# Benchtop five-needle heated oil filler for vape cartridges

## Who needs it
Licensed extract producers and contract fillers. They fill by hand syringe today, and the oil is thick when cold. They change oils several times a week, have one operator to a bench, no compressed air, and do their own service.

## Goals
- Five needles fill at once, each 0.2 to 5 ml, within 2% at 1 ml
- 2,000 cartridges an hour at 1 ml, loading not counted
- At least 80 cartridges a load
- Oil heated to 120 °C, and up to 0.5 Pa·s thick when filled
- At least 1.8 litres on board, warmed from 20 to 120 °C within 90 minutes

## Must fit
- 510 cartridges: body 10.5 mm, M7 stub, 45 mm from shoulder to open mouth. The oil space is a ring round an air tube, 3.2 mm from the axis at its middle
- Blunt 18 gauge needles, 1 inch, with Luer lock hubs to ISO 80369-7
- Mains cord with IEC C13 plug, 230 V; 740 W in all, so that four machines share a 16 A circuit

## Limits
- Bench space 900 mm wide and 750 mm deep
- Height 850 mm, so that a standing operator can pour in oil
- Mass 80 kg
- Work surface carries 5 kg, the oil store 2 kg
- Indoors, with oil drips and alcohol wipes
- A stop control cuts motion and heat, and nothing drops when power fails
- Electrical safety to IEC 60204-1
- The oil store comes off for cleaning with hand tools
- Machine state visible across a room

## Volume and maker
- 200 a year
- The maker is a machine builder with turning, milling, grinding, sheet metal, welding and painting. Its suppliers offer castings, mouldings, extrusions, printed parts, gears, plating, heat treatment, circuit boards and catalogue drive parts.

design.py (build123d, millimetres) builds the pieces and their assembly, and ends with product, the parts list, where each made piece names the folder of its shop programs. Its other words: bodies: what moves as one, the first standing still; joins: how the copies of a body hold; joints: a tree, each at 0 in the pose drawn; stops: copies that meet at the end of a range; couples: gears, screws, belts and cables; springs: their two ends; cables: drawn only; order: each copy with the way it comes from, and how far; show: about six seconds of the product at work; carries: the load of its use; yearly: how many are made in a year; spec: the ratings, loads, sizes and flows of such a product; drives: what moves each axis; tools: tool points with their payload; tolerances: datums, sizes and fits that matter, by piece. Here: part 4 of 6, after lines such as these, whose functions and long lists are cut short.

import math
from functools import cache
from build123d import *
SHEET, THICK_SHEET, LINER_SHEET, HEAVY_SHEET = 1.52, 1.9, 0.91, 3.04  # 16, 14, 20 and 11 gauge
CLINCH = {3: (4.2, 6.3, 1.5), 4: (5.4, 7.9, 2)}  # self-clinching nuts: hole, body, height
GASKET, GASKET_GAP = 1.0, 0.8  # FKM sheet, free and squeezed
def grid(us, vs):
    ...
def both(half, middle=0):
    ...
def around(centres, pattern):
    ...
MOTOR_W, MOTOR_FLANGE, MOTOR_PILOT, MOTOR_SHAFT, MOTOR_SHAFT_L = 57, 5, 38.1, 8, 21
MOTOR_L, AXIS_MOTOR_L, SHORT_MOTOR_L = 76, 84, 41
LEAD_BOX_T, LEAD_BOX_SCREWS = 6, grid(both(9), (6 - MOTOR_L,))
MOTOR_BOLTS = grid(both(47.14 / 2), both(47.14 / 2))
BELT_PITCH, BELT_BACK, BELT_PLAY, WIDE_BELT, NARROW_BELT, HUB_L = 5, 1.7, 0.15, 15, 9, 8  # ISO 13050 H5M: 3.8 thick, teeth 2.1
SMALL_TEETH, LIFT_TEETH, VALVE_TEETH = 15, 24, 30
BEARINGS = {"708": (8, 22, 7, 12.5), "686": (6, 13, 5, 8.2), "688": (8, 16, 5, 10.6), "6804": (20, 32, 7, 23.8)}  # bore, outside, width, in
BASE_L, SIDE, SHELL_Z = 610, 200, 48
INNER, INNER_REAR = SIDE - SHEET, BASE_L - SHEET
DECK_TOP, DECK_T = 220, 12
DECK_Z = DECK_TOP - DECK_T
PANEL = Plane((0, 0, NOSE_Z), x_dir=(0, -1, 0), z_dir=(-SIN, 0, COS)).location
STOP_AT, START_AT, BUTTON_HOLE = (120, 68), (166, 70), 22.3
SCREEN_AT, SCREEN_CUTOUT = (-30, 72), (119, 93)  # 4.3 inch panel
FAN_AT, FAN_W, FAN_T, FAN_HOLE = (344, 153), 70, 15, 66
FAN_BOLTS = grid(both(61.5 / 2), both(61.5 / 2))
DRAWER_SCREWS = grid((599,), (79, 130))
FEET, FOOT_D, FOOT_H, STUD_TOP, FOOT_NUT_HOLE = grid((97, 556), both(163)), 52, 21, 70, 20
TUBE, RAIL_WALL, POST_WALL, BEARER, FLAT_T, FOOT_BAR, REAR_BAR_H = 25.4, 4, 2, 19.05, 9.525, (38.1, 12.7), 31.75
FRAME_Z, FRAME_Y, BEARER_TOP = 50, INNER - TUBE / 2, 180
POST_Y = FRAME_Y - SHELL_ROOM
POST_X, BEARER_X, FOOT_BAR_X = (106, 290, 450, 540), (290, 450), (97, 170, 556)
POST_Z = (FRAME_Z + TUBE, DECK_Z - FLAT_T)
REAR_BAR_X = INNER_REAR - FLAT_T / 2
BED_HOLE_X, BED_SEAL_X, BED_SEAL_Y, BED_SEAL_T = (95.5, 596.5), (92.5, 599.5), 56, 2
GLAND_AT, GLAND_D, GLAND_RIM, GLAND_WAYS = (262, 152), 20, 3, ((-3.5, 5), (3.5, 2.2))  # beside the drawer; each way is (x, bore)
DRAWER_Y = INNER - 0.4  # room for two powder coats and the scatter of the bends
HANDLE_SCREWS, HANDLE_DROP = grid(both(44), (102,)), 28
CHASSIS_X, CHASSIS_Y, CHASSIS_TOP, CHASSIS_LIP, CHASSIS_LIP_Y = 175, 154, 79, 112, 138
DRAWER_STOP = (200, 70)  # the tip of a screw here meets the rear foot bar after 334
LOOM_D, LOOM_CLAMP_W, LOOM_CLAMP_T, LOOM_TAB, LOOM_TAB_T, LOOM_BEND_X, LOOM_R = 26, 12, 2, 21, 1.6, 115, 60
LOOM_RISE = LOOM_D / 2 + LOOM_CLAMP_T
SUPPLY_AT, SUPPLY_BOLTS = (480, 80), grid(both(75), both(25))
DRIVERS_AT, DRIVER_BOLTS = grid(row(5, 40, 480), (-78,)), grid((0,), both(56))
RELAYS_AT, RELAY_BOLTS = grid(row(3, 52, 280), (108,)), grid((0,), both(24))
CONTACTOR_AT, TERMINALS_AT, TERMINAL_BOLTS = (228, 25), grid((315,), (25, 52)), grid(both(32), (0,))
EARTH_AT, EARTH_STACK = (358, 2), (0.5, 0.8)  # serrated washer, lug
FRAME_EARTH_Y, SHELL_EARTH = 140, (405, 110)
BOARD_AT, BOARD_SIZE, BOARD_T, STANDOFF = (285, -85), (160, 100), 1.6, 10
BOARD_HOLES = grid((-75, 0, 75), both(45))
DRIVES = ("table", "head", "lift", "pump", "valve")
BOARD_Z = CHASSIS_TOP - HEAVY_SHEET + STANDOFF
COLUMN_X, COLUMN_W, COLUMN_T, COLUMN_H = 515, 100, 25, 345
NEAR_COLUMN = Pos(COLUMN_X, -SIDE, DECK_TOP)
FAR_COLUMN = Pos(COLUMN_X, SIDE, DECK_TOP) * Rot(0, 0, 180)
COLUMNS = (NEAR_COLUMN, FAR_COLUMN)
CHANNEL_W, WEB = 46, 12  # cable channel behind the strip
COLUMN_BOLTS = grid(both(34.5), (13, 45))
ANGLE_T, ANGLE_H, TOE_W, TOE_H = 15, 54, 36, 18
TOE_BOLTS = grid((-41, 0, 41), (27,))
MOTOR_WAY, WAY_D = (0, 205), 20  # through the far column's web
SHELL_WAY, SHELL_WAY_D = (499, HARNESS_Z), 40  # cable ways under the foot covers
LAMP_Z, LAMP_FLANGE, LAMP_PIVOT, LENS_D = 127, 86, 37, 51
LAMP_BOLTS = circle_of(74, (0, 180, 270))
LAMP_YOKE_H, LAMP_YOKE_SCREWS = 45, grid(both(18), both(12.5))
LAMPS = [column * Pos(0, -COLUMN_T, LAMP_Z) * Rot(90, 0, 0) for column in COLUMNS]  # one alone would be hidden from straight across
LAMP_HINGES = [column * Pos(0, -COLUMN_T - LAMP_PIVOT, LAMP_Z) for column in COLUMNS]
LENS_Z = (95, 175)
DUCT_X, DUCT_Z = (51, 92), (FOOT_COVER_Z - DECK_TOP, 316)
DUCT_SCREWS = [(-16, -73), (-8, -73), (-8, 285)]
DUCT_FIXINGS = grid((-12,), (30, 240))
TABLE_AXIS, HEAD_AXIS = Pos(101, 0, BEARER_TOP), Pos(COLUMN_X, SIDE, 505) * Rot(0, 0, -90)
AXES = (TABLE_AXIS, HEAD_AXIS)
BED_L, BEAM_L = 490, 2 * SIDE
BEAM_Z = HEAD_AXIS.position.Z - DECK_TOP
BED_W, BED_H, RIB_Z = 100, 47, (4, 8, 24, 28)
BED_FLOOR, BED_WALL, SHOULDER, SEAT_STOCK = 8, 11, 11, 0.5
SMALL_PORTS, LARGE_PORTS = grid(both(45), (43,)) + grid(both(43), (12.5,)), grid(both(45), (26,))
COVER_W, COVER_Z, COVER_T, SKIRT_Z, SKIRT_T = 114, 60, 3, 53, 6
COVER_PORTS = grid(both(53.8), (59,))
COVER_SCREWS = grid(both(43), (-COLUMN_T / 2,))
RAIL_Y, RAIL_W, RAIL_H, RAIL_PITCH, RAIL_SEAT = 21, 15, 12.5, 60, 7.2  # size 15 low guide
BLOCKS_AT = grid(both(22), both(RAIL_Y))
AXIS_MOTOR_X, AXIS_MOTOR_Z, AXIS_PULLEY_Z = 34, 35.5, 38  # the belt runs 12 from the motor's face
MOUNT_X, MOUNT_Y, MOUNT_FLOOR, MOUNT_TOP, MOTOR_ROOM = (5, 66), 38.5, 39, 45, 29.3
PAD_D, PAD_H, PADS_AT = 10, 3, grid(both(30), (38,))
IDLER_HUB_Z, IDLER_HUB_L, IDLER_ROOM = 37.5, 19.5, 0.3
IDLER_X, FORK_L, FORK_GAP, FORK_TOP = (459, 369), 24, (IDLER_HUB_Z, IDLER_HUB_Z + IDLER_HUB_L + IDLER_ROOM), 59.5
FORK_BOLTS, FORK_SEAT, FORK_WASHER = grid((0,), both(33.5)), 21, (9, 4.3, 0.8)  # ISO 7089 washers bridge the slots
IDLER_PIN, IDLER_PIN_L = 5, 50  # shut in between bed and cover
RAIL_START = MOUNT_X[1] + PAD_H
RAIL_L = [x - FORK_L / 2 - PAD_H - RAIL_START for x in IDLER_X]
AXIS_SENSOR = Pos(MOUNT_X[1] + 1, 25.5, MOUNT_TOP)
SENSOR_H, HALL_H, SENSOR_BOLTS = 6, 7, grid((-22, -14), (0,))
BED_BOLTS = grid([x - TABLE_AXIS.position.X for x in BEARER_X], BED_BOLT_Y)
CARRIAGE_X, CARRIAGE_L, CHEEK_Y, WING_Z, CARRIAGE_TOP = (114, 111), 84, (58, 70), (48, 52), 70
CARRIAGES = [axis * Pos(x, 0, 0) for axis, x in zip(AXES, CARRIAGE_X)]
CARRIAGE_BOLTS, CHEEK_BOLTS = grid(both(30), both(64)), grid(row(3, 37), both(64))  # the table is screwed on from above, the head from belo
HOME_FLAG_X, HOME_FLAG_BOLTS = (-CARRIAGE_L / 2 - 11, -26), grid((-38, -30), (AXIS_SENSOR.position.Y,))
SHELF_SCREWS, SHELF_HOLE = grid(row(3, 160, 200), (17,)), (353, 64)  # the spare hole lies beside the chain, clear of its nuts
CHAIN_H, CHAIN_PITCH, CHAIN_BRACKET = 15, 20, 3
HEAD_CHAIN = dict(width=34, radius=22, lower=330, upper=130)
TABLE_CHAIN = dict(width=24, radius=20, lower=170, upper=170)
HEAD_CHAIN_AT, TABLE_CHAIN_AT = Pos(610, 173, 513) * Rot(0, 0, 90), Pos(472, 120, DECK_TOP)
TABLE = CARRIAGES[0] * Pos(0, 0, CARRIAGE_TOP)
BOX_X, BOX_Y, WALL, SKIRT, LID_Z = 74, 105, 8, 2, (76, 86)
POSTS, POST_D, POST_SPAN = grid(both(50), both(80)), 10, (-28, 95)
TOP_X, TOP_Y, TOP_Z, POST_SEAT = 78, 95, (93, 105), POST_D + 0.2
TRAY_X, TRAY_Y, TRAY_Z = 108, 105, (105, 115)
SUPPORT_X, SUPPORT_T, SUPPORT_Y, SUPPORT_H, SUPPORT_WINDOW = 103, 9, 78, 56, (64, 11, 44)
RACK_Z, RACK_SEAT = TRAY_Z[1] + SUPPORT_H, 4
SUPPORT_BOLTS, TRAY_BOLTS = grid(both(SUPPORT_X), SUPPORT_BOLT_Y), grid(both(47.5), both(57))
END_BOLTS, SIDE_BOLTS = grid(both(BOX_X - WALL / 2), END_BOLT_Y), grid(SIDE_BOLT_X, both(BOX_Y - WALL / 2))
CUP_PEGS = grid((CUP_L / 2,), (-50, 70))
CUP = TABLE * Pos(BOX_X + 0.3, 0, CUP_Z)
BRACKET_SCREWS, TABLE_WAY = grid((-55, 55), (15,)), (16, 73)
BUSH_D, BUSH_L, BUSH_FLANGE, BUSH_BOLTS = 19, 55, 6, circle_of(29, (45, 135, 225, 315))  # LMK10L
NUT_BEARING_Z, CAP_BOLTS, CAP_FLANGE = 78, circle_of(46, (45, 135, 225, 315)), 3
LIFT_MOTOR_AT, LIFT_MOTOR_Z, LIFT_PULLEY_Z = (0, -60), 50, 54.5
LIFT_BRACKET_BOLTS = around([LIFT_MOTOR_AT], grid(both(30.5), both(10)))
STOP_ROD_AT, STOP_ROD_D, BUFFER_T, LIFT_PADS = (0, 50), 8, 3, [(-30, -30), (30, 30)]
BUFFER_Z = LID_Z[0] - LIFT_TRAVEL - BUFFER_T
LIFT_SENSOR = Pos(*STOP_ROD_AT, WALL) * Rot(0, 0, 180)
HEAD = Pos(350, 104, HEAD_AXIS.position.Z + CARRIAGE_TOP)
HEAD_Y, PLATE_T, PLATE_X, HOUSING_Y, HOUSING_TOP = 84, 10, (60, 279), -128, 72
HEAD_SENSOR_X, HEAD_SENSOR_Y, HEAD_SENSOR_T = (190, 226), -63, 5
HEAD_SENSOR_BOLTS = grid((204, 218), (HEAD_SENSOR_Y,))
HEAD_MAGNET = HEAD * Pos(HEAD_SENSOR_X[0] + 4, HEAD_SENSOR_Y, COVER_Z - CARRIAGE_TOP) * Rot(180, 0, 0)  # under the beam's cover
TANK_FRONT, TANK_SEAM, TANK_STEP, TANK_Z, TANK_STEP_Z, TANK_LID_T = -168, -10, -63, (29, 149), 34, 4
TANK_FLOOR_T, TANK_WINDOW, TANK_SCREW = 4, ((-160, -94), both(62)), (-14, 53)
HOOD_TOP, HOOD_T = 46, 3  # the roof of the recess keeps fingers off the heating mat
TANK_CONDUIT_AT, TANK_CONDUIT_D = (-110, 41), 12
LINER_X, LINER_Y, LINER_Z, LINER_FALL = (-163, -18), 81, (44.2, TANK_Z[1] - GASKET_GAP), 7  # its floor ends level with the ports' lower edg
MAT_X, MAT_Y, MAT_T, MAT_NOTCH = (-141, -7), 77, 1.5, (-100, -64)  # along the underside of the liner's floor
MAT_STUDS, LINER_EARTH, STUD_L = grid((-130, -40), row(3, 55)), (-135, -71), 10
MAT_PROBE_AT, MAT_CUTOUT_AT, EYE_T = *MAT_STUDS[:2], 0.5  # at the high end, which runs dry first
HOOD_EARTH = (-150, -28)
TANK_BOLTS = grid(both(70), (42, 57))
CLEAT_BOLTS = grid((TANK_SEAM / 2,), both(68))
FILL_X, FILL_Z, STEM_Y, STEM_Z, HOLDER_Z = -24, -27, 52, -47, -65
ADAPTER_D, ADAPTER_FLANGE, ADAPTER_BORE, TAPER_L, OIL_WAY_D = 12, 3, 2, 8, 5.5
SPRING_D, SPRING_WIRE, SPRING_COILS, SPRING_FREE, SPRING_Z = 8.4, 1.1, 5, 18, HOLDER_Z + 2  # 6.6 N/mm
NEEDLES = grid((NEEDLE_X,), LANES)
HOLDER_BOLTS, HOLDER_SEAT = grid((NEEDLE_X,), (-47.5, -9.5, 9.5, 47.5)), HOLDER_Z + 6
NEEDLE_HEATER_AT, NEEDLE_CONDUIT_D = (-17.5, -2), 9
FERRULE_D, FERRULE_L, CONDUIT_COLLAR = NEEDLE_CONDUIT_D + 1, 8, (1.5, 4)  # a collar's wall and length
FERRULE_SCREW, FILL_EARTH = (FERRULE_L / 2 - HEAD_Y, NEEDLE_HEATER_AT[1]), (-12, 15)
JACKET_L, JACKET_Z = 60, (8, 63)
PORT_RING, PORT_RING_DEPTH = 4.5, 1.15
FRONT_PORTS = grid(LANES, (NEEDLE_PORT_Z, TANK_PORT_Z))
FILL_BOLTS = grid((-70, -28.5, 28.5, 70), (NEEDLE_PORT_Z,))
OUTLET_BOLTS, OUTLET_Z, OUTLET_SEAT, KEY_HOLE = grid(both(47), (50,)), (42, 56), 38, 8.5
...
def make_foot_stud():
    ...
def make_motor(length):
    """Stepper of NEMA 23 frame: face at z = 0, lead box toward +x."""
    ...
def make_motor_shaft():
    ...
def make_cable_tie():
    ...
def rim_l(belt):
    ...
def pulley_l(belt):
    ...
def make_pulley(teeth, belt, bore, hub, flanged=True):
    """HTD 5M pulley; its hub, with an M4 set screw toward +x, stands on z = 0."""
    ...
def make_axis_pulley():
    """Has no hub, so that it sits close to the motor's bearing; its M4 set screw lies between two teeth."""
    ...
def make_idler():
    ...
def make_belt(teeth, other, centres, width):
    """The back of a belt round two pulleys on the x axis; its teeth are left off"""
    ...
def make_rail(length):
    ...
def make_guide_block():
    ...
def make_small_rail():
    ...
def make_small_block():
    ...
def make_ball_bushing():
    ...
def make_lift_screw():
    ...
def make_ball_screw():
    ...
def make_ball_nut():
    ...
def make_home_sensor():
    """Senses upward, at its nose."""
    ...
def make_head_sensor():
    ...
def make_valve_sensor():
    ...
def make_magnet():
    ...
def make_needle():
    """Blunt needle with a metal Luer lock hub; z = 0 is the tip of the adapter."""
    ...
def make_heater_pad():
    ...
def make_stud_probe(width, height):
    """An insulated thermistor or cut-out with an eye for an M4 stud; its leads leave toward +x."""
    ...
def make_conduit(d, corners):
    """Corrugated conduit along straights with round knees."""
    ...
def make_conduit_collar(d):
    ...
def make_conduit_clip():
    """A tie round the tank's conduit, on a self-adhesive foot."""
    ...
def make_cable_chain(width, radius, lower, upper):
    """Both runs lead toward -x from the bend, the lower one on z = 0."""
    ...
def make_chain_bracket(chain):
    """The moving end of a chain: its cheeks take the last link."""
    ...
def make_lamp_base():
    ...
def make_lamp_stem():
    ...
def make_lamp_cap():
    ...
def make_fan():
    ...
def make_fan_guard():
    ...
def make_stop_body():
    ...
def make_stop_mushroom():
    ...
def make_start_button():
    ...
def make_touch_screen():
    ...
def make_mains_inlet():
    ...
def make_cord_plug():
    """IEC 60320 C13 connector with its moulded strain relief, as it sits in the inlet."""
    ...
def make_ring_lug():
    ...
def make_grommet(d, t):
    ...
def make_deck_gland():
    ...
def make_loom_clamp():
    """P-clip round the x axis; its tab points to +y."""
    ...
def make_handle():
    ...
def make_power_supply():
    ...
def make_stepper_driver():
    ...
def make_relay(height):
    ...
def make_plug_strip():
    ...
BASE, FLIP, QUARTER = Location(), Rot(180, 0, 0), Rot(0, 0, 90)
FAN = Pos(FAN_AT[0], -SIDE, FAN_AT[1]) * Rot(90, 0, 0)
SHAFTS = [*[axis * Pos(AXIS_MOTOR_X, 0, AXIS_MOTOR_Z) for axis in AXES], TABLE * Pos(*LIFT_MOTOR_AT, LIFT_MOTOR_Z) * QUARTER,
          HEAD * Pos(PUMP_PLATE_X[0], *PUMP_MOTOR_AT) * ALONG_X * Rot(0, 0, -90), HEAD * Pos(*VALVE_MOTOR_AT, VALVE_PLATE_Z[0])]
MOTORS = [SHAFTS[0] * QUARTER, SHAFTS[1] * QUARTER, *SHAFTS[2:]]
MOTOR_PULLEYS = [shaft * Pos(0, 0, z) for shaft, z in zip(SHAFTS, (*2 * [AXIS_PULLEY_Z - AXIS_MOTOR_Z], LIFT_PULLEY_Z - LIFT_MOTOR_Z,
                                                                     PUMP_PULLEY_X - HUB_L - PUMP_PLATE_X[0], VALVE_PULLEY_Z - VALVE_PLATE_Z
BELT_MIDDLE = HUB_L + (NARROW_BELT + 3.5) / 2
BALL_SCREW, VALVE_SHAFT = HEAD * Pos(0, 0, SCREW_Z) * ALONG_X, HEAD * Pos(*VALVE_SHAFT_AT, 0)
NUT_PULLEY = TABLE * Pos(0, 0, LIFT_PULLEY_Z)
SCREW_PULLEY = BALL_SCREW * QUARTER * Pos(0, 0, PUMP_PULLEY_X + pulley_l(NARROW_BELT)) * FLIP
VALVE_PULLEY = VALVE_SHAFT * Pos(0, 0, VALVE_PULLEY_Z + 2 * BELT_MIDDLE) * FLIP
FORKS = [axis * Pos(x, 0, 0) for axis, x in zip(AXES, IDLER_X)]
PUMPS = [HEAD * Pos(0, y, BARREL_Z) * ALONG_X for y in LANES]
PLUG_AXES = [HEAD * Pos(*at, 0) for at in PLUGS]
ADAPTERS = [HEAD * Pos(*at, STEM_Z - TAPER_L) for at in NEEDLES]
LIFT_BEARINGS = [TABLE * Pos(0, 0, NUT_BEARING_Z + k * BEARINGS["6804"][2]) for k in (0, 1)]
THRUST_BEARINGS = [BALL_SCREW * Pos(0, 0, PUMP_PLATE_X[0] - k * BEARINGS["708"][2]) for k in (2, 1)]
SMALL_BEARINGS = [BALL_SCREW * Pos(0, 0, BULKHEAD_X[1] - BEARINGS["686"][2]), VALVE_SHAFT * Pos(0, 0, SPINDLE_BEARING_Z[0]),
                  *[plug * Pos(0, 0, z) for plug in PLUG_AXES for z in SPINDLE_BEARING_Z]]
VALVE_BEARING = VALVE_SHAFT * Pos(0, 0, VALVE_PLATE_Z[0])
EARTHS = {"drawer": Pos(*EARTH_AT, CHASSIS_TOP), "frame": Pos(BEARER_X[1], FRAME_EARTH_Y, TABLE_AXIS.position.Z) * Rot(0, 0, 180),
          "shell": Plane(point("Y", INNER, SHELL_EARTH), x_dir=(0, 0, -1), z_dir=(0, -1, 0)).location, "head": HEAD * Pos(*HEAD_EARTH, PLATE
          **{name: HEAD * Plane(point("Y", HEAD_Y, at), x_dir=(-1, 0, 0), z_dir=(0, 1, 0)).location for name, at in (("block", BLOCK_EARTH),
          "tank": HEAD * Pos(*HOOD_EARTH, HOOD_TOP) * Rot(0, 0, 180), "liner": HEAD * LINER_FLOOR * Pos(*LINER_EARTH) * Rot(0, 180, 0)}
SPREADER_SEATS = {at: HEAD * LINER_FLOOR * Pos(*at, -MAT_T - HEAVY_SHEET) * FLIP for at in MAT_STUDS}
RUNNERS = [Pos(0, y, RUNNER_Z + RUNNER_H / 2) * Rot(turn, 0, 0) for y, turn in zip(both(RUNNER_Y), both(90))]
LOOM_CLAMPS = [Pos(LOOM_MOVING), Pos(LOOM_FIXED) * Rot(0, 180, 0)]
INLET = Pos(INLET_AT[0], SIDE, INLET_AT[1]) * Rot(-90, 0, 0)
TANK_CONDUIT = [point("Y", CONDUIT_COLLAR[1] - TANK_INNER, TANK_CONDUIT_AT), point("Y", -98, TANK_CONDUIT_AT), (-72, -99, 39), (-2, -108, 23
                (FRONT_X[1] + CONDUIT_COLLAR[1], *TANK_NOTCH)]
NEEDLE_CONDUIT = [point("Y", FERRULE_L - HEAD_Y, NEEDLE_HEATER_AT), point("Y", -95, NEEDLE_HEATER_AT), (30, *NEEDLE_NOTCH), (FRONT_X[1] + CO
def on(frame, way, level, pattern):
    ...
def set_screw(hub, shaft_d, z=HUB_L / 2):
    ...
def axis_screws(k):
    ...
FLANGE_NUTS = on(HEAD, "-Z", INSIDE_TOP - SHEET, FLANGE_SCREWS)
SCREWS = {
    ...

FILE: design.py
    "electrics": ("frame", "ISO7380 M3x6", on(BASE, "+Z", CHASSIS_TOP + 3, around(DRIVERS_AT, DRIVER_BOLTS) + around([*RELAYS_AT, CONTACTOR_AT], RELAY_BOLTS) + around(TERMINALS_AT, TERMINAL_BOLTS))),
    **{f"{name} earth": (body, "ISO7380 M4x8", on(EARTHS[name], "+Z", sum(EARTH_STACK), [(0, 0)]))
       for name, body in (("drawer", "frame"), ("frame", "frame"), ("head", "head"), ("block", "head"), ("filling block", "head"))},
    "shell earth": ("frame", "ISO7380 M4x8", on(BASE, "+Y", SIDE, [SHELL_EARTH])),
    "tank earth": ("head", "ISO7380 M4x10", on(HEAD, "-Z", HOOD_TOP - HOOD_T, [HOOD_EARTH])),
    **{f"{name} loom": ("frame", "ISO7380 M4x8", on(clamp, "+Z", LOOM_TAB_T - LOOM_RISE, [(0, LOOM_TAB)])) for name, clamp in zip(("drawer", "frame"), LOOM_CLAMPS)},
    "drawer stop": ("frame", "ISO4762 M5x20", on(BASE, "+Z", CHASSIS_TOP, [DRAWER_STOP])),
    "board": ("frame", "ISO7380 M3x6", on(BASE, "+Z", BOARD_Z + BOARD_T, around([BOARD_AT], BOARD_HOLES))),
    **axis_screws(0), **axis_screws(1),
    "table sensor": ("frame", "ISO7380 M3x12", on(TABLE_AXIS * AXIS_SENSOR, "+Z", SENSOR_H, SENSOR_BOLTS)),
    "home flag": ("table", "ISO7380 M3x8", on(CARRIAGES[0], "+Z", WING_Z[1] + SHEET, HOME_FLAG_BOLTS)),
    "head sensor": ("head", "ISO10642 M3x10", on(HEAD, "-Z", -HEAD_SENSOR_T, HEAD_SENSOR_BOLTS)),
    **{f"{name} motor": (body, "ISO4762 M4x10" if name == "lift" else "ISO4762 M4x12", on(motor, "-Z", -MOTOR_FLANGE, MOTOR_BOLTS))
       for name, body, motor in zip(DRIVES, ("frame", "frame", "table", "head", "head"), MOTORS)},
    "bed": ("frame", "ISO7380 M5x16", on(TABLE_AXIS, "+Z", BED_FLOOR, BED_BOLTS)),
    "end caps": ("frame", "ISO7380 M5x12", on(TABLE_AXIS, "-X", -THICK_SHEET, LARGE_PORTS) + on(TABLE_AXIS, "+X", BED_L + THICK_SHEET, LARGE_PORTS)),
    "bed cover": ("frame", "ISO7380 M3x8", on(TABLE_AXIS, "-X", -THICK_SHEET, COVER_PORTS) + on(TABLE_AXIS, "+X", BED_L + THICK_SHEET, COVER_PORTS)),
    "column feet": ("frame", "ISO4762 M6x20", [at for c in COLUMNS for at in on(c, "+Z", TOE_H - 6, TOE_BOLTS)]),
    "columns": ("frame", "ISO4762 M6x25", [at for c in COLUMNS for at in on(c, "-Y", 10 - COLUMN_T, COLUMN_BOLTS)]),
    "beam small": ("frame", "ISO7380 M4x35", [at for c in COLUMNS for at in on(c, "-Y", -COLUMN_T, around([(0, BEAM_Z)], SMALL_PORTS))]),
    "beam large": ("frame", "ISO7380 M5x35", [at for c in COLUMNS for at in on(c, "-Y", -COLUMN_T, around([(0, BEAM_Z)], LARGE_PORTS))]),
    "beam cover": ("frame", "ISO7380 M4x10", [at for c in COLUMNS for at in on(c, "+Z", COLUMN_H + COVER_T, COVER_SCREWS)]),
    "lamp": ("frame", "ISO4762 M4x16", [at for lamp in LAMPS for at in on(lamp, "+Z", 7, LAMP_BOLTS[:2])]),
    "lamp foot": ("frame", "ISO4762 M4x30", [at for lamp in LAMPS for at in on(lamp, "+Z", 7, LAMP_BOLTS[2:])]),
    "duct back": ("frame", "ISO7380 M4x8", on(NEAR_COLUMN, "+X", COLUMN_W / 2 + SHEET, DUCT_FIXINGS)),
    "duct": ("frame", "ISO7380 M3x5", on(NEAR_COLUMN, "+X", DUCT_X[1], DUCT_SCREWS)),
    "shelf": ("frame", "ISO7380 M4x8", on(HEAD_AXIS, "+Y", BED_W / 2 + THICK_SHEET, SHELF_SCREWS)),
    "table chain foot": ("frame", "ISO7380 M3x8", on(TABLE_CHAIN_AT, "+Z", 1.5, chain_bolts(TABLE_CHAIN, "lower"))),
    "head chain foot": ("frame", "ISO7380 M3x5", on(HEAD_CHAIN_AT, "+Z", 1.5, chain_bolts(HEAD_CHAIN, "lower"))),
    "table chain": ("table", "ISO10642 M3x6", on(TABLE_CHAIN_AT, "-Z", 2 * TABLE_CHAIN["radius"] + CHAIN_H, chain_bolts(TABLE_CHAIN, "upper"))),
    "head chain": ("head", "ISO10642 M3x10", on(HEAD_CHAIN_AT, "-Z", 2 * HEAD_CHAIN["radius"] + CHAIN_H, chain_bolts(HEAD_CHAIN, "upper"))),
    "end walls": ("table", "ISO4762 M3x16", on(TABLE, "-Z", 0, END_BOLTS)),
    "table floor": ("table", "ISO10642 M5x20", on(TABLE, "+Z", WALL, CARRIAGE_BOLTS)),
    "lift sensor": ("table", "ISO7380 M3x12", on(TABLE * LIFT_SENSOR, "+Z", SENSOR_H, SENSOR_BOLTS)),
    "side walls": ("table", "ISO4762 M3x12", on(TABLE, "+Z", LID_Z[1] - 4, SIDE_BOLTS)),
    "table lid": ("table", "ISO4762 M3x12", on(TABLE, "+Z", LID_Z[1] - 4, END_BOLTS)),
    "bushings": ("table", "ISO4762 M4x14", on(TABLE, "-Z", LID_Z[0] - BUSH_FLANGE, around(POSTS, BUSH_BOLTS))),
    "bearing cap": ("table", "ISO7380 M3x8", on(TABLE, "+Z", LID_Z[1] + CAP_FLANGE, CAP_BOLTS)),
    "lift bracket": ("table", "ISO7380 M4x20", on(TABLE, "+Z", LID_Z[1], LIFT_BRACKET_BOLTS)),
    "cup bracket": ("table", "ISO7380 M4x10", on(TABLE, "+X", BOX_X + HEAVY_SHEET, BRACKET_SCREWS)),
    "cup pegs": ("table", "ISO4762 M3x5", on(CUP, "+Z", 0, CUP_PEGS)),
    "posts": ("lift", "ISO10642 M5x20", on(TABLE, "+Z", TOP_Z[1], POSTS)),
    "top plate": ("lift", "ISO10642 M5x20", on(TABLE, "+Z", TOP_Z[1], [STOP_ROD_AT, (0, 0)])),
    "tray": ("lift", "ISO10642 M4x20", on(TABLE, "+Z", TRAY_Z[1], TRAY_BOLTS)),
    "supports": ("lift", "ISO10642 M3x16", on(TABLE, "-Z", TRAY_Z[0], SUPPORT_BOLTS)),
    "rack": ("lift", "ISO7380 M3x10", on(TABLE, "+Z", RACK_Z + RACK_SEAT + 0.5, SUPPORT_BOLTS)),
    "head plate": ("head", "ISO4762 M5x30", on(CARRIAGES[1], "-Z", WING_Z[0], CHEEK_BOLTS)),
    "sump": ("head", "ISO4762 M4x30", on(HEAD, "-Z", SUMP_SEAT, SUMP_BOLTS)),
    "bezel": ("head", "ISO10642 M3x10", on(HEAD * GLASS, "+Z", BEZEL[2], BEZEL_SCREWS)),
    "bulkhead": ("head", "ISO10642 M5x20", on(HEAD, "-Z", 0, BULKHEAD_BOLTS)),
    "tie rods": ("head", "ISO10642 M4x20", on(HEAD, "-X", BULKHEAD_X[0], TIE_RODS)),
    "pump plate foot": ("head", "ISO10642 M4x20", on(HEAD, "-Z", 0, PUMP_PLATE_BOLTS)),
    "pump plate": ("head", "ISO10642 M4x20", on(HEAD, "+X", PUMP_PLATE_X[1], TIE_RODS + BEARING_BOLTS)),
    "housing end": ("head", "ISO4762 M3x16", on(HEAD, "-Z", 0, END_BOLTS_HEAD)),
    "housing front": ("head", "ISO4762 M3x16", on(HEAD, "-Z", 0, FRONT_BOLTS)),
    "small rails": ("head", "ISO4762 M3x12", on(HEAD, "+Z", PLATE_T + 3.5, around(grid((SMALL_RAIL_X,), both(SMALL_RAIL_Y)), SMALL_RAIL_BOLTS))),
    "pump sensor": ("head", "ISO7380 M3x12", on(HEAD * PUMP_SENSOR, "+Z", SENSOR_H, SENSOR_BOLTS)),
    "head board": ("head", "ISO7380 M3x12", on(HEAD, "+Z", PLATE_T + BOARD_SPACER + BOARD_T, around([HEAD_BOARD_AT], HEAD_BOARD_HOLES))),
    "heater plugs": ("head", "ISO7380 M3x8", on(HEAD, "+Z", PLATE_T + 3, around([HEATER_TERMINALS], TERMINAL_BOLTS))),
    "crosshead": ("pump", "ISO4762 M3x16", on(HEAD, "+Z", CROSSHEAD_Z[0] + 13, around(grid((SMALL_BLOCK_X,), both(SMALL_RAIL_Y)), SMALL_BLOCK_BOLTS))),
    "pump flag": ("pump", "ISO4762 M5x10", on(HEAD, "-Z", CROSSHEAD_Z[0], [PUMP_FLAG])),
    "ball nut": ("pump", "ISO4762 M4x16", on(BALL_SCREW, "+Z", CROSSHEAD_X[1] + NUT_FLANGE, NUT_BOLTS)),
    "pump cover": ("head", "ISO4762 M3x35", on(HEAD, "+X", PUMP_PLATE_X[1] + BELT_COVER_L - 3, PUMP_COVER_SCREWS)),
    "housing": ("head", "ISO7380 M3x8", on(HEAD, "-Y", HOUSING_Y, [HOUSING_SCREW])),
    "housing lid": ("head", "ISO7380 M3x8", on(HEAD, "+Z", HOUSING_TOP, HOUSING_TOP_SCREWS + FLANGE_SCREWS)),
    "housing side": ("head", "ISO7380 M3x5", on(HEAD, "+Y", HEAD_Y, SIDE_SCREWS)),
    "heat shield": ("head", "ISO4762 M4x16", on(HEAD, "-Z", REST_Z + 6, REST_BOLTS)),
    "manifold": ("head", "ISO10642 M4x16", on(HEAD, "-Z", JACKET_Z[0], MANIFOLD_BOLTS)),
    "hot block": ("head", "ISO4762 M5x25", on(HEAD, "+X", BULKHEAD_X[1], BLOCK_STUDS)),
    "barrel clamp": ("head", "ISO10642 M3x10", on(HEAD, "+X", JACKET_L + HEAVY_SHEET, BARREL_BOLTS)),
    "outlet": ("head", "ISO4762 M4x45", on(HEAD, "+X", OUTLET_SEAT, OUTLET_BOLTS)),
    "cleat": ("head", "ISO7380 M4x16", on(HEAD, "+Z", TANK_Z[1] + TANK_LID_T, CLEAT_BOLTS)),
    "filling block": ("head", "ISO4762 M4x25", on(HEAD, "-X", FILL_X + 7, FILL_BOLTS)),
    "needle holder": ("head", "ISO4762 M3x20", on(HEAD, "-Z", HOLDER_SEAT, HOLDER_BOLTS)),
    "ferrule": ("head", "ISO4026 M4x5", on(HEAD, "+X", NEEDLE_HEATER_AT[0] + FERRULE_D / 2 + 5, [FERRULE_SCREW])),
    "tank back": ("head", "ISO10642 M4x25", on(HEAD, "-X", LINER_X[1], TANK_BOLTS)),
    "tank housing": ("head", "ISO7380 M3x6", on(HEAD, "-Y", -HEAD_Y, [TANK_SCREW]) + on(HEAD, "+Y", HEAD_Y, [TANK_SCREW])),
    "valve box": ("head", "ISO4762 M4x25", on(HEAD, "+Z", VALVE_BOX_Z[0] + WALL, VALVE_BOX_BOLTS)),
    "box lid": ("head", "ISO10642 M3x16", on(HEAD, "+Z", BOX_LID_Z[1], BOX_LID_SCREWS)),
    "valve plate": ("head", "ISO10642 M4x16", on(HEAD, "+Z", VALVE_PLATE_Z[1], VALVE_PLATE_BOLTS)),
    "valve cover under": ("head", "ISO4762 M3x16", on(HEAD, "-Z", VALVE_PLATE_Z[0], VALVE_COVER_UNDER)),
    "valve cover over": ("head", "ISO4762 M3x35", on(HEAD, "+Z", VALVE_COVER_TOP - 3, VALVE_COVER_OVER)),
    "valve lid": ("head", "ISO7380 M3x10", on(HEAD, "+X", VALVE_BOX_X[1], VALVE_LID_SCREWS)),
    "sensor bracket": ("head", "ISO7380 M3x6", on(HEAD, "+X", VALVE_BOX_X[1] + HEAVY_SHEET, HALL_BRACKET_BOLTS)),
    "valve sensor": ("head", "ISO7380 M3x12", on(HEAD, "+Z", HALL_Z + HALL_H, HALL_BOLTS)),
    **{f"{name} pulley": (f"{name} rotor", "ISO4026 M4x5", set_screw(hub, MOTOR_SHAFT, rim_l(WIDE_BELT) / 2)) for name, hub in zip(DRIVES[:2], MOTOR_PULLEYS)},
    **{f"{name} pulley": (f"{name} rotor", "ISO4026 M4x5", set_screw(hub, MOTOR_SHAFT)) for name, hub in zip(DRIVES[2:], MOTOR_PULLEYS[2:])},
    "nut pulley": ("lift nut", "ISO4026 M4x5", set_screw(NUT_PULLEY, BEARINGS["6804"][0])),
    "screw pulley": ("ball screw", "ISO4026 M4x5", set_screw(SCREW_PULLEY, MOTOR_SHAFT)),
    "shaft pulley": ("valve", "ISO4026 M4x5", set_screw(VALVE_PULLEY, MOTOR_SHAFT)),
    "valve shaft": ("valve", "ISO4026 M4x5", set_screw(VALVE_SHAFT, STEM_D, GEAR_Z + GEAR_W + 4) + set_screw(VALVE_SHAFT, COLLAR_D, FLAG_Z + FLAG_T / 2)),
    **{f"gear {k}": (f"plug {k}", "ISO4026 M4x5", set_screw(plug, STEM_D, GEAR_Z + GEAR_W + 4)) for k, plug in enumerate(PLUG_AXES, 1)},
}
HEADS = {"ISO4762": "Cap screw", "ISO7380": "Button screw", "ISO10642": "Countersunk screw", "ISO4026": "Set screw"}
BLACK_SCREWS = ("columns", "cleat")


def screw_name(size):
    kind, thread = size.split()
    return f"{HEADS[kind]} {thread}"


def screws(size):
    return [at * make_screw(size) for _, used, places in SCREWS.values() if used == size for at in places]


if __name__ == "__main__":
    def many(piece, places):
        return [at * piece for at in places]

    assembly = Compound(children=[
        Pos(0, 0, DECK_Z) * make_deck(),  # Deck-1
        *many(make_side_rail(), [Pos(0, y, FRAME_Z + TUBE / 2) for y in both(FRAME_Y)]),  # Side rail
        *many(make_top_rail(), [Pos(0, 0, DECK_Z - FLAT_T / 2) * turn * Pos(0, POST_Y, 0) for turn in (FLIP, BASE)]),  # Top rail
        *many(make_frame_post(), [Pos(x, y, POST_Z[0]) for y in both(POST_Y) for x in POST_X]),  # Frame post
        *many(make_bearer(), [Pos(x, 0, TABLE_AXIS.position.Z) for x in BEARER_X]),  # Bearer
        *many(make_foot_bar(), [Pos(x, 0, FRAME_Z) for x in FOOT_BAR_X]),  # Foot bar
        *many(make_runner(), RUNNERS),  # Runner
        Pos(REAR_BAR_X, 0, DECK_Z) * make_rear_bar(),  # Rear bar-1
        Pos(0, 0, FRAME_Z - SHEET) * make_base_floor(),  # Base floor-1
        *many(make_foot_pad(), [Pos(*at, 0) for at in FEET]),  # Foot pad
        *many(make_foot_stud(), [Pos(*at, 0) for at in FEET]),  # Foot stud
        *many(make_nut(8, 13, 6.8), [Pos(*at, FRAME_Z) * FLIP for at in FEET]),  # Foot nut
        BASE * make_shell(),  # Shell-1
        PANEL * make_nose_panel(),  # Nose panel-1
        NEAR_COLUMN * make_duct_foot_cover(),  # Duct foot cover-1
        FAR_COLUMN * make_foot_cover(),  # Foot cover-1
        PANEL * Pos(*STOP_AT, 0) * make_stop_body(),  # Stop button-1
        PANEL * Pos(*STOP_AT, 0) * make_stop_mushroom(),  # Stop mushroom-1
        PANEL * Pos(*START_AT, 0) * make_start_button(),  # Start button-1
        *many(make_nut(22, 26, 4), [PANEL * Pos(*at, -SHEET) * FLIP for at in (STOP_AT, START_AT)]),  # Panel nut
        PANEL * Pos(*SCREEN_AT, 0) * make_touch_screen(),  # Touch screen-1
        INLET * make_mains_inlet(),  # Mains inlet-1
        INLET * make_cord_plug(),  # Cord plug-1
        *many(make_sleeve(8, 4.3, EARTH_STACK[0]), EARTHS.values()),  # Earth lock washer
        *many(make_ring_lug(), [at * Pos(0, 0, EARTH_STACK[0]) for at in EARTHS.values()]),  # Earth lug
        *many(make_nut(4, 7, 3.2), [EARTHS["drawer"] * Pos(0, 0, -HEAVY_SHEET) * FLIP, *[EARTHS[name] * Pos(0, 0, sum(EARTH_STACK)) for name in ("shell", "tank", "liner")]]),  # Earth nut
        *many(make_grommet(SHELL_WAY_D, SHEET), spots("-Y", -INNER, [SHELL_WAY]) + spots("+Y", INNER, [SHELL_WAY])),  # Shell grommet
        FAN * Pos(0, 0, -SHEET) * make_fan(),  # Fan-1
        FAN * make_fan_guard(),  # Fan guard-1
        *many(make_lock_nut(4, 7, 3.2, 5), on(FAN, "-Z", -SHEET - FAN_T, FAN_BOLTS)),  # Fan nut
        Pos(INNER_REAR, 0, DECK_Z) * make_rear_strip(),  # Rear strip-1
        BASE * make_drawer_front(),  # Drawer front-1
        BASE * make_drawer_chassis(),  # Drawer chassis-1
        *many(make_clinch_nut(4), spots("+Y", SHEET - DRAWER_Y, DRAWER_SCREWS) + spots("-Y", DRAWER_Y - SHEET, DRAWER_SCREWS)),  # Clinch nut
        Pos(BASE_L, 0, HANDLE_SCREWS[0][1]) * make_handle(),  # Handle-1
        Pos(*SUPPLY_AT, CHASSIS_TOP) * make_power_supply(),  # Power supply-1
        *many(make_stepper_driver(), [Pos(*at, CHASSIS_TOP) for at in DRIVERS_AT]),  # Stepper driver
        *many(make_relay(23), [Pos(*at, CHASSIS_TOP) for at in RELAYS_AT]),  # Solid-state relay
        Pos(*CONTACTOR_AT, CHASSIS_TOP) * make_relay(57),  # Contactor-1
        *many(make_plug_strip(), [Pos(*at, CHASSIS_TOP) for at in TERMINALS_AT] + [HEAD * Pos(*HEATER_TERMINALS, PLATE_T)]),  # Terminal strip
        *many(make_sleeve(CLINCH[3][0], 3, STANDOFF), [Pos(*at, BOARD_Z - STANDOFF) for at in around([BOARD_AT], BOARD_HOLES)]),  # Standoff
        Pos(*BOARD_AT, BOARD_Z) * make_board(BOARD_SIZE, BOARD_HOLES),  # Control board-1
        *many(make_loom_clamp(), LOOM_CLAMPS),  # Loom clamp
        Pos(*GLAND_AT, DECK_TOP) * make_deck_gland(),  # Deck gland-1
        *many(make_bed_seal(), [Pos(0, 0, DECK_TOP + BED_SEAL_T / 2) * turn for turn in (FLIP, BASE)]),  # Bed seal

        NEAR_COLUMN * make_near_column(),  # Near column-1
        FAR_COLUMN * make_far_column(),  # Far column-1
        *many(make_column_strip(), COLUMNS),  # Column strip
        *many(make_sleeve(WAY_D + 0.4, 15, WEB - 2), on(FAR_COLUMN, "+Y", -WEB, [MOTOR_WAY])),  # Column grommet
        *many(make_column_foot(), COLUMNS),  # Column foot
        NEAR_COLUMN * make_duct(),  # Duct-1
        NEAR_COLUMN * make_duct_back(),  # Duct back-1
        HEAD_AXIS * make_chain_shelf(),  # Chain shelf-1
        *many(make_clinch_nut(3), on(NEAR_COLUMN, "-X", DUCT_X[1] - 2 * SHEET, DUCT_SCREWS) + on(HEAD_CHAIN_AT, "-Z", -THICK_SHEET, chain_bolts(HEAD_CHAIN, "lower")) + FLANGE_NUTS),  # Small clinch nut
        *many(make_lamp_base(), LAMPS),  # Lamp base
        *many(make_screw_head(), [at for lamp in LAMPS for at in on(lamp, "+Z", LAMP_YOKE_H, LAMP_YOKE_SCREWS)]),  # Lamp screw

        *many(make_sleeve(12, 1, 3), [pivot * Pos(26, 0, 0) * ALONG_X for pivot in LAMP_HINGES]),  # Lamp lock button
        *many(make_lamp_stem(), LAMP_HINGES),  # Lamp stem
        *many(make_sleeve(LENS_D, LENS_D - 4, LENS_Z[1] - LENS_Z[0]), [pivot * Pos(0, 0, LENS_Z[0]) for pivot in LAMP_HINGES]),  # Lamp lens
        *many(make_lamp_cap(), [pivot * Pos(0, 0, LENS_Z[1]) for pivot in LAMP_HINGES]),  # Lamp cap
        TABLE_CHAIN_AT * make_cable_chain(**TABLE_CHAIN),  # Table cable chain-1
        HEAD_CHAIN_AT * make_cable_chain(**HEAD_CHAIN),  # Head cable chain-1
        TABLE_CHAIN_AT * make_chain_bracket(TABLE_CHAIN),  # Table chain bracket-1
        HEAD_CHAIN_AT * make_chain_bracket(HEAD_CHAIN),  # Head chain bracket-1

        TABLE_AXIS * make_table_bed(),  # Table bed-1
        HEAD_AXIS * make_beam(),  # Beam-1
        TABLE_AXIS * make_bed_cover(),  # Bed cover-1
        HEAD_AXIS * make_beam_cover(),  # Beam cover-1
        *many(make_end_cap(), [TABLE_AXIS * Pos(x, 0, 0) for x in (-THICK_SHEET, BED_L)]),  # End cap
        *many(make_rail(RAIL_L[0]), [TABLE_AXIS * Pos(RAIL_START, y, BED_FLOOR) for y in both(RAIL_Y)]),  # Table rail
        *many(make_rail(RAIL_L[1]), [HEAD_AXIS * Pos(RAIL_START, y, BED_FLOOR) for y in both(RAIL_Y)]),  # Head rail
        *many(make_guide_block(), [c * Pos(*at, BED_FLOOR) for c in CARRIAGES for at in BLOCKS_AT]),  # Guide block
        *many(make_carriage(), CARRIAGES),  # Carriage
        CARRIAGES[0] * Pos(0, 0, WING_Z[1]) * make_home_flag(),  # Home flag-1
        *many(make_belt_clamp(), CARRIAGES),  # Belt clamp
        *many(make_motor_mount(), AXES),  # Motor mount
        *many(make_idler_fork(), FORKS),  # Idler fork
        *many(make_sleeve(*FORK_WASHER), [at for fork in FORKS for at in on(fork, "+Z", FORK_SEAT, FORK_BOLTS)]),  # Fork washer
        *many(make_idler(), [fork * Pos(0, 0, AXIS_PULLEY_Z) for fork in FORKS]),  # Idler
        *many(make_sleeve(8, IDLER_PIN, IDLER_HUB_L), [fork * Pos(0, 0, IDLER_HUB_Z) for fork in FORKS]),  # Idler hub
        *many(make_dowel(IDLER_PIN, IDLER_PIN_L), [fork * Pos(0, 0, FORK_TOP - IDLER_PIN_L) for fork in FORKS]),  # Idler pin
        *many(make_pad(PAD_D, PAD_H), [at * FLIP for axis, fork in zip(AXES, FORKS) for at in on(axis, "+X", MOUNT_X[1], PADS_AT) + on(fork, "-X", -FORK_L / 2, PADS_AT)]),  # End stop
        MOTOR_PULLEYS[0] * Pos(0, 0, rim_l(WIDE_BELT) / 2) * make_belt(SMALL_TEETH, SMALL_TEETH, IDLER_X[0] - AXIS_MOTOR_X, WIDE_BELT),  # Table belt-1
        MOTOR_PULLEYS[1] * Pos(0, 0, rim_l(WIDE_BELT) / 2) * make_belt(SMALL_TEETH, SMALL_TEETH, IDLER_X[1] - AXIS_MOTOR_X, WIDE_BELT),  # Head belt-1
        *many(make_motor(AXIS_MOTOR_L), MOTORS[:2]),  # Axis motor
        *many(make_motor_shaft(), SHAFTS[:2]),  # Axis rotor
        *many(make_motor(MOTOR_L), MOTORS[3:]),  # Motor
        *many(make_motor_shaft(), SHAFTS[3:]),  # Motor rotor
        *many(make_screw_head(), [at for motor in MOTORS[3:] for at in on(motor, "+X", MOTOR_W / 2 + LEAD_BOX_T, LEAD_BOX_SCREWS)]),  # Motor screw
        *many(make_axis_pulley(), MOTOR_PULLEYS[:2]),  # Axis pulley
        *many(make_home_sensor(), [TABLE_AXIS * AXIS_SENSOR, TABLE * LIFT_SENSOR, HEAD * PUMP_SENSOR]),  # Home sensor
        HEAD * make_head_sensor(),  # Head sensor-1

        TABLE * make_table_floor(),  # Table floor-1
        TABLE * Pos(WALL / 2 - BOX_X, 0, 0) * make_front_wall(),  # Front wall-1
        TABLE * Pos(BOX_X - WALL / 2, 0, 0) * make_rear_wall(),  # Rear wall-1
        *many(make_side_wall(), [TABLE * Pos(0, y, 0) for y in both(BOX_Y - WALL / 2)]),  # Side wall
        TABLE * make_table_lid(),  # Table lid-1
        *many(make_ball_bushing(), [TABLE * Pos(*at, LID_Z[0]) for at in POSTS]),  # Ball bushing
        *many(make_outer_ring("6804"), LIFT_BEARINGS),  # Lift bearing outer
        *many(make_inner_ring("6804"), LIFT_BEARINGS),  # Lift bearing inner
        TABLE * Pos(0, 0, LID_Z[1]) * make_bearing_cap(),  # Bearing cap-1
        TABLE * make_lift_nut(),  # Lift nut-1
        TABLE * make_lift_screw(),  # Lift screw-1
        NUT_PULLEY * Pos(0, 0, pulley_l(NARROW_BELT)) * make_nut_spacer(),  # Nut spacer-1
        NUT_PULLEY * make_pulley(LIFT_TEETH, NARROW_BELT, BEARINGS["6804"][0], 30, flanged=False),  # Nut pulley-1
        TABLE * Pos(*LIFT_MOTOR_AT, LIFT_MOTOR_Z) * make_lift_bracket(),  # Lift bracket-1
        MOTORS[2] * make_motor(SHORT_MOTOR_L),  # Lift motor-1
        SHAFTS[2] * make_motor_shaft(),  # Lift rotor-1
        MOTOR_PULLEYS[2] * make_pulley(LIFT_TEETH, NARROW_BELT, MOTOR_SHAFT, 18),  # Lift pulley-1
        MOTOR_PULLEYS[2] * Pos(0, 0, BELT_MIDDLE) * make_belt(LIFT_TEETH, LIFT_TEETH, -LIFT_MOTOR_AT[1], NARROW_BELT),  # Lift belt-1
        *many(make_pad(12, TOP_Z[0] - LID_Z[1]), [TABLE * Pos(*at, LID_Z[1]) * FLIP for at in LIFT_PADS]),  # Lift stop
        *many(make_lift_post(), [TABLE * Pos(*at, POST_SPAN[0]) for at in POSTS]),  # Lift post
        TABLE * Pos(*STOP_ROD_AT, BUFFER_Z) * make_stop_rod(),  # Stop rod-1
        TABLE * Pos(*STOP_ROD_AT, BUFFER_Z) * make_sleeve(14, STOP_ROD_D - 0.3, BUFFER_T),  # Stop washer-1
        TABLE * make_top_plate(),  # Top plate-1
        TABLE * make_tray(),  # Tray-1
        *many(make_rack_support(), [TABLE * Pos(x, 0, TRAY_Z[1]) for x in both(SUPPORT_X)]),  # Rack support
        TABLE * Pos(0, 0, RACK_Z) * make_cartridge_rack(),  # Cartridge rack-1
        *many(make_sleeve(7, 3.2, 0.5), on(TABLE, "+Z", RACK_Z + RACK_SEAT, SUPPORT_BOLTS)),  # Rack washer
        TABLE * make_cup_bracket(),  # Cup bracket-1
        CUP * make_drip_cup(),  # Drip cup-1

        HEAD * make_head_plate(),  # Head plate-1
        HEAD * make_bulkhead(),  # Bulkhead-1
        HEAD * make_pump_plate(),  # Pump plate-1
        *many(make_tie_rod(), on(HEAD, "+X", BULKHEAD_X[1], TIE_RODS)),  # Tie rod
        HEAD * Pos(PUMP_PLATE_X[0], 0, 0) * make_bearing_block(),  # Bearing block-1
        *many(make_outer_ring("708"), THRUST_BEARINGS),  # Thrust bearing outer
        *many(make_inner_ring("708"), THRUST_BEARINGS),  # Thrust bearing inner
        *many(make_outer_ring("686"), SMALL_BEARINGS),  # Small bearing outer
        *many(make_inner_ring("686"), SMALL_BEARINGS),  # Small bearing inner
        BALL_SCREW * QUARTER * make_ball_screw(),  # Ball screw-1
        BALL_SCREW * Pos(0, 0, CROSSHEAD_X[1]) * make_ball_nut(),  # Ball nut-1
        BALL_SCREW * Pos(0, 0, PUMP_PLATE_X[0]) * make_lock_nut(8, 13, 6.8, 9.2),  # Lock nut-1
        *many(make_small_rail(), [HEAD * Pos(SMALL_RAIL_X, y, PLATE_T) for y in both(SMALL_RAIL_Y)]),  # Pump rail
        *many(make_small_block(), [HEAD * Pos(SMALL_BLOCK_X, y, PLATE_T) for y in both(SMALL_RAIL_Y)]),  # Pump guide block
        HEAD * make_crosshead(),  # Crosshead-1
        BALL_SCREW * Pos(0, 0, CROSSHEAD_X[0]) * make_pump_stop(**FRONT_STOP),  # Front stop-1
        BALL_SCREW * Pos(0, 0, PUMP_PLATE_X[0] - BEARING_BLOCK_L) * make_pump_stop(**REAR_STOP),  # Rear stop-1
        *many(make_pulley(SMALL_TEETH, NARROW_BELT, MOTOR_SHAFT, 18), MOTOR_PULLEYS[3:]),  # Small pulley
        SCREW_PULLEY * make_pulley(SMALL_TEETH, NARROW_BELT, MOTOR_SHAFT, 18, flanged=False),  # Screw pulley-1
        HEAD * Pos(PUMP_PULLEY_X - HUB_L + BELT_MIDDLE, *PUMP_MOTOR_AT) * ALONG_X * Rot(0, 0, -PUMP_LEAN) * make_belt(SMALL_TEETH, SMALL_TEETH, PUMP_CENTRES, NARROW_BELT),  # Pump belt-1
        HEAD * Pos(PUMP_PLATE_X[1], 0, 0) * make_pump_cover(),  # Pump cover-1
        HEAD * make_head_housing(),  # Head housing-1
        HEAD * make_housing_lid(),  # Housing lid-1
        HEAD * make_housing_front(),  # Housing front-1
        HEAD * make_housing_side(),  # Housing side-1
        HEAD * Pos(*PUMP_LEAD_WAY, INSIDE_TOP) * make_grommet(LEAD_HOLE, HEAVY_SHEET),  # Grommet-1
        HEAD * make_housing_end(),  # Housing end-1
        *many(make_sleeve(6, 3.2, BOARD_SPACER), on(HEAD, "+Z", PLATE_T, around([HEAD_BOARD_AT], HEAD_BOARD_HOLES))),  # Board spacer
        HEAD * Pos(*HEAD_BOARD_AT, PLATE_T + BOARD_SPACER) * make_board(HEAD_BOARD_SIZE, HEAD_BOARD_HOLES),  # Head board-1
        *many(make_cable_tie(), [MOTORS[3] * Pos(0, 0, -15), MOTORS[4] * Pos(0, 0, -24)]),  # Cable tie
        HEAD * make_sump(),  # Sump-1
        HEAD * GLASS * make_bezel(),  # Bezel-1
        HEAD * GLASS * Pos(0, 0, GASKET_GAP) * make_sight_pane(),  # Sight pane-1
        HEAD * GLASS * Pos(0, 0, GASKET_GAP / 2) * make_pane_gasket(),  # Pane gasket-1

        HEAD * make_jacket(),  # Jacket-1
        HEAD * make_heat_shield(),  # Heat shield-1
        *many(make_thermal_spacer(), on(HEAD, "+X", JACKET_L + SPACER_GAP / 2, BLOCK_STUDS)),  # Thermal spacer
        HEAD * make_manifold(),  # Manifold-1
        *many(make_valve_plug(), PLUG_AXES),  # Valve plug
        *many(make_o_ring(7.5), [plug * Pos(0, 0, z) for plug in PLUG_AXES for z in PLUG_GROOVES]),  # Plug O-ring
        *many(make_barrel(), PUMPS),  # Barrel
        *many(make_barrel_gasket(), [pump * Pos(0, 0, BARREL_X[0] - GASKET_GAP / 2) for pump in PUMPS]),  # Barrel gasket
        *many(make_plunger(), PUMPS),  # Plunger
        *many(make_o_ring(9.5), [pump * Pos(0, 0, x) for pump in PUMPS for x in PLUNGER_GROOVES]),  # Plunger O-ring
        HEAD * Pos(JACKET_L, 0, 0) * make_barrel_clamp(),  # Barrel clamp-1
        *many(make_o_ring(PORT_RING), on(HEAD, "+X", PORT_RING_DEPTH / 2, FRONT_PORTS)),  # Port O-ring
        HEAD * make_filling_block(),  # Filling block-1
        HEAD * make_needle_holder(),  # Needle holder-1
        *many(make_needle_adapter(), ADAPTERS),  # Needle adapter
        *many(make_needle_gasket(), on(HEAD, "+Z", STEM_Z + ADAPTER_FLANGE + GASKET_GAP / 2, NEEDLES)),  # Needle gasket
        *many(make_needle(), ADAPTERS),  # Needle
        *many(make_needle_spring(), on(HEAD, "+Z", SPRING_Z, NEEDLES)),  # Needle spring
        *many(make_dowel(HEATER_D, HEATER_L), on(HEAD, "-X", JACKET_L, HEATERS)),  # Block heater
        *many(make_dowel(HEATER_D, HEATER_L), on(HEAD, "+Y", 8 - HEAD_Y, [NEEDLE_HEATER_AT])),  # Needle heater
        *many(make_dowel(4, 20), on(HEAD, "-X", JACKET_L, [PROBE_AT])),  # Temperature sensor
        *many(make_dowel(4, 20), on(HEAD, "-X", JACKET_L, [CUTOUT_AT])),  # Thermal fuse
        HEAD * make_tank_back(),  # Tank back-1
        HEAD * make_tank_housing(),  # Tank housing-1
        HEAD * make_tank_side(),  # Tank side-1
        HEAD * make_tank_floor(),  # Tank floor-1
        HEAD * make_tank_liner(),  # Tank liner-1
        HEAD * make_liner_back(),  # Liner back-1
        *many(make_liner_end(), [HEAD * Pos(0, y, 0) for y in both(LINER_Y - LINER_SHEET / 2)]),  # Liner end
        HEAD * make_outlet_bar(),  # Outlet bar-1
        *many(make_liner_cleat(), [HEAD * Pos(0, y, 0) for _, y in CLEAT_BOLTS]),  # Liner cleat
        *many(make_weld_stud(), on(HEAD * LINER_FLOOR, "-Z", 0, [*MAT_STUDS, LINER_EARTH])),  # Weld stud
        HEAD * LINER_FLOOR * make_heater_pad(),  # Tank heater-1
        HEAD * LINER_FLOOR * Pos(0, 0, -MAT_T) * make_heat_spreader(),  # Heat spreader-1
        SPREADER_SEATS[MAT_CUTOUT_AT] * make_stud_probe(8, 4),  # Tank cut-out-1
        SPREADER_SEATS[MAT_PROBE_AT] * make_stud_probe(5, 4),  # Tank thermistor-1
        *many(make_nut(4, 7, 3.2), [place * Pos(0, 0, EYE_T * (at in (MAT_PROBE_AT, MAT_CUTOUT_AT))) for at, place in SPREADER_SEATS.items()]),  # Spreader nut
        HEAD * Pos(0, 0, TANK_Z[1]) * make_tank_lid(),  # Tank lid-1
        HEAD * Pos(0, 0, TANK_Z[1]) * make_lid_gasket(),  # Lid gasket-1
        HEAD * make_conduit(TANK_CONDUIT_D, TANK_CONDUIT),  # Tank conduit-1
        HEAD * make_conduit_clip(),  # Conduit clip-1
        HEAD * Pos(TANK_CONDUIT[-2]) * Pos(2, 0, 0) * ALONG_X * make_sleeve(TANK_CONDUIT_D + 1, TANK_CONDUIT_D, 11),  # Conduit ferrule-1
        HEAD * make_conduit(NEEDLE_CONDUIT_D, NEEDLE_CONDUIT),  # Needle conduit-1
        *many(make_conduit_collar(TANK_CONDUIT_D), on(HEAD, "+Y", -TANK_INNER, [TANK_CONDUIT_AT]) + on(HEAD, "+X", FRONT_X[1], [TANK_NOTCH])),  # Conduit collar
        *many(make_conduit_collar(NEEDLE_CONDUIT_D), on(HEAD, "+X", FRONT_X[1], [NEEDLE_NOTCH])),  # Small conduit collar
        *many(make_sleeve(FERRULE_D, NEEDLE_CONDUIT_D, FERRULE_L), on(HEAD, "+Y", -HEAD_Y, [NEEDLE_HEATER_AT])),  # Small conduit ferrule

        HEAD * make_valve_insulator(),  # Valve insulator-1
        HEAD * make_valve_lagging(),  # Valve lagging-1
        HEAD * make_valve_box(),  # Valve box-1
        HEAD * make_valve_box_lid(),  # Valve box lid-1
        *many(make_valve_spindle(), PLUG_AXES),  # Valve spindle
        *many(make_e_clip(), [plug * Pos(0, 0, CLIP_Z) for plug in PLUG_AXES]),  # Spindle clip
        HEAD * Pos(VALVE_PANEL_X, 0, 0) * make_valve_box_panel(),  # Valve box panel-1
        HEAD * make_valve_plate(),  # Valve plate-1
        HEAD * Pos(0, 0, VALVE_PLATE_Z[1]) * make_valve_cover(),  # Valve cover-1
        VALVE_SHAFT * make_valve_shaft(),  # Valve shaft-1
        VALVE_BEARING * make_outer_ring("688"),  # Valve bearing outer-1
        VALVE_BEARING * make_inner_ring("688"),  # Valve bearing inner-1
        *many(make_valve_gear(), [shaft * Pos(0, 0, GEAR_Z) * QUARTER for shaft in (*PLUG_AXES, VALVE_SHAFT)]),  # Valve gear
        VALVE_SHAFT * Pos(0, 0, FLAG_Z) * make_valve_flag(),  # Valve flag-1
        *many(make_magnet(), [VALVE_SHAFT * Pos(FLAG_R, sum(FLAG_Y) / 2, FLAG_Z + FLAG_T / 2) * ALONG_X, HEAD_MAGNET]),  # Magnet
        HEAD * make_sensor_bracket(),  # Sensor bracket-1
        HEAD * make_valve_sensor(),  # Valve sensor-1
        VALVE_PULLEY * make_pulley(VALVE_TEETH, NARROW_BELT, MOTOR_SHAFT, 18, flanged=False),  # Valve pulley-1
        MOTOR_PULLEYS[4] * Pos(0, 0, BELT_MIDDLE) * QUARTER * make_belt(SMALL_TEETH, VALVE_TEETH, VALVE_SHAFT_AT[1] - VALVE_MOTOR_AT[1], NARROW_BELT),  # Valve belt-1

        *screws("ISO4762 M3x5"),  # Cap screw M3x5
        *screws("ISO4762 M3x12"),  # Cap screw M3x12
        *screws("ISO4762 M3x16"),  # Cap screw M3x16
        *screws("ISO4762 M3x20"),  # Cap screw M3x20
        *screws("ISO4762 M3x35"),  # Cap screw M3x35
        *screws("ISO4762 M4x10"),  # Cap screw M4x10
        *screws("ISO4762 M4x12"),  # Cap screw M4x12
        *screws("ISO4762 M4x14"),  # Cap screw M4x14
        *screws("ISO4762 M4x16"),  # Cap screw M4x16
        *screws("ISO4762 M4x20"),  # Cap screw M4x20
        *screws("ISO4762 M4x25"),  # Cap screw M4x25
        *screws("ISO4762 M4x30"),  # Cap screw M4x30
        *screws("ISO4762 M4x40"),  # Cap screw M4x40
        *screws("ISO4762 M4x45"),  # Cap screw M4x45
        *screws("ISO4762 M5x10"),  # Cap screw M5x10
        *screws("ISO4762 M5x16"),  # Cap screw M5x16
        *screws("ISO4762 M5x20"),  # Cap screw M5x20
        *screws("ISO4762 M5x25"),  # Cap screw M5x25
        *screws("ISO4762 M5x30"),  # Cap screw M5x30
        *screws("ISO4762 M6x20"),  # Cap screw M6x20
        *screws("ISO4762 M6x25"),  # Cap screw M6x25
        *screws("ISO7380 M3x5"),  # Button screw M3x5
        *screws("ISO7380 M3x6"),  # Button screw M3x6
        *screws("ISO7380 M3x8"),  # Button screw M3x8
        *screws("ISO7380 M3x10"),  # Button screw M3x10
        *screws("ISO7380 M3x12"),  # Button screw M3x12
        *screws("ISO7380 M4x6"),  # Button screw M4x6
        *screws("ISO7380 M4x8"),  # Button screw M4x8
        *screws("ISO7380 M4x10"),  # Button screw M4x10
        *screws("ISO7380 M4x16"),  # Button screw M4x16
        *screws("ISO7380 M4x20"),  # Button screw M4x20
        *screws("ISO7380 M4x25"),  # Button screw M4x25
        *screws("ISO7380 M4x35"),  # Button screw M4x35
        *screws("ISO7380 M5x12"),  # Button screw M5x12
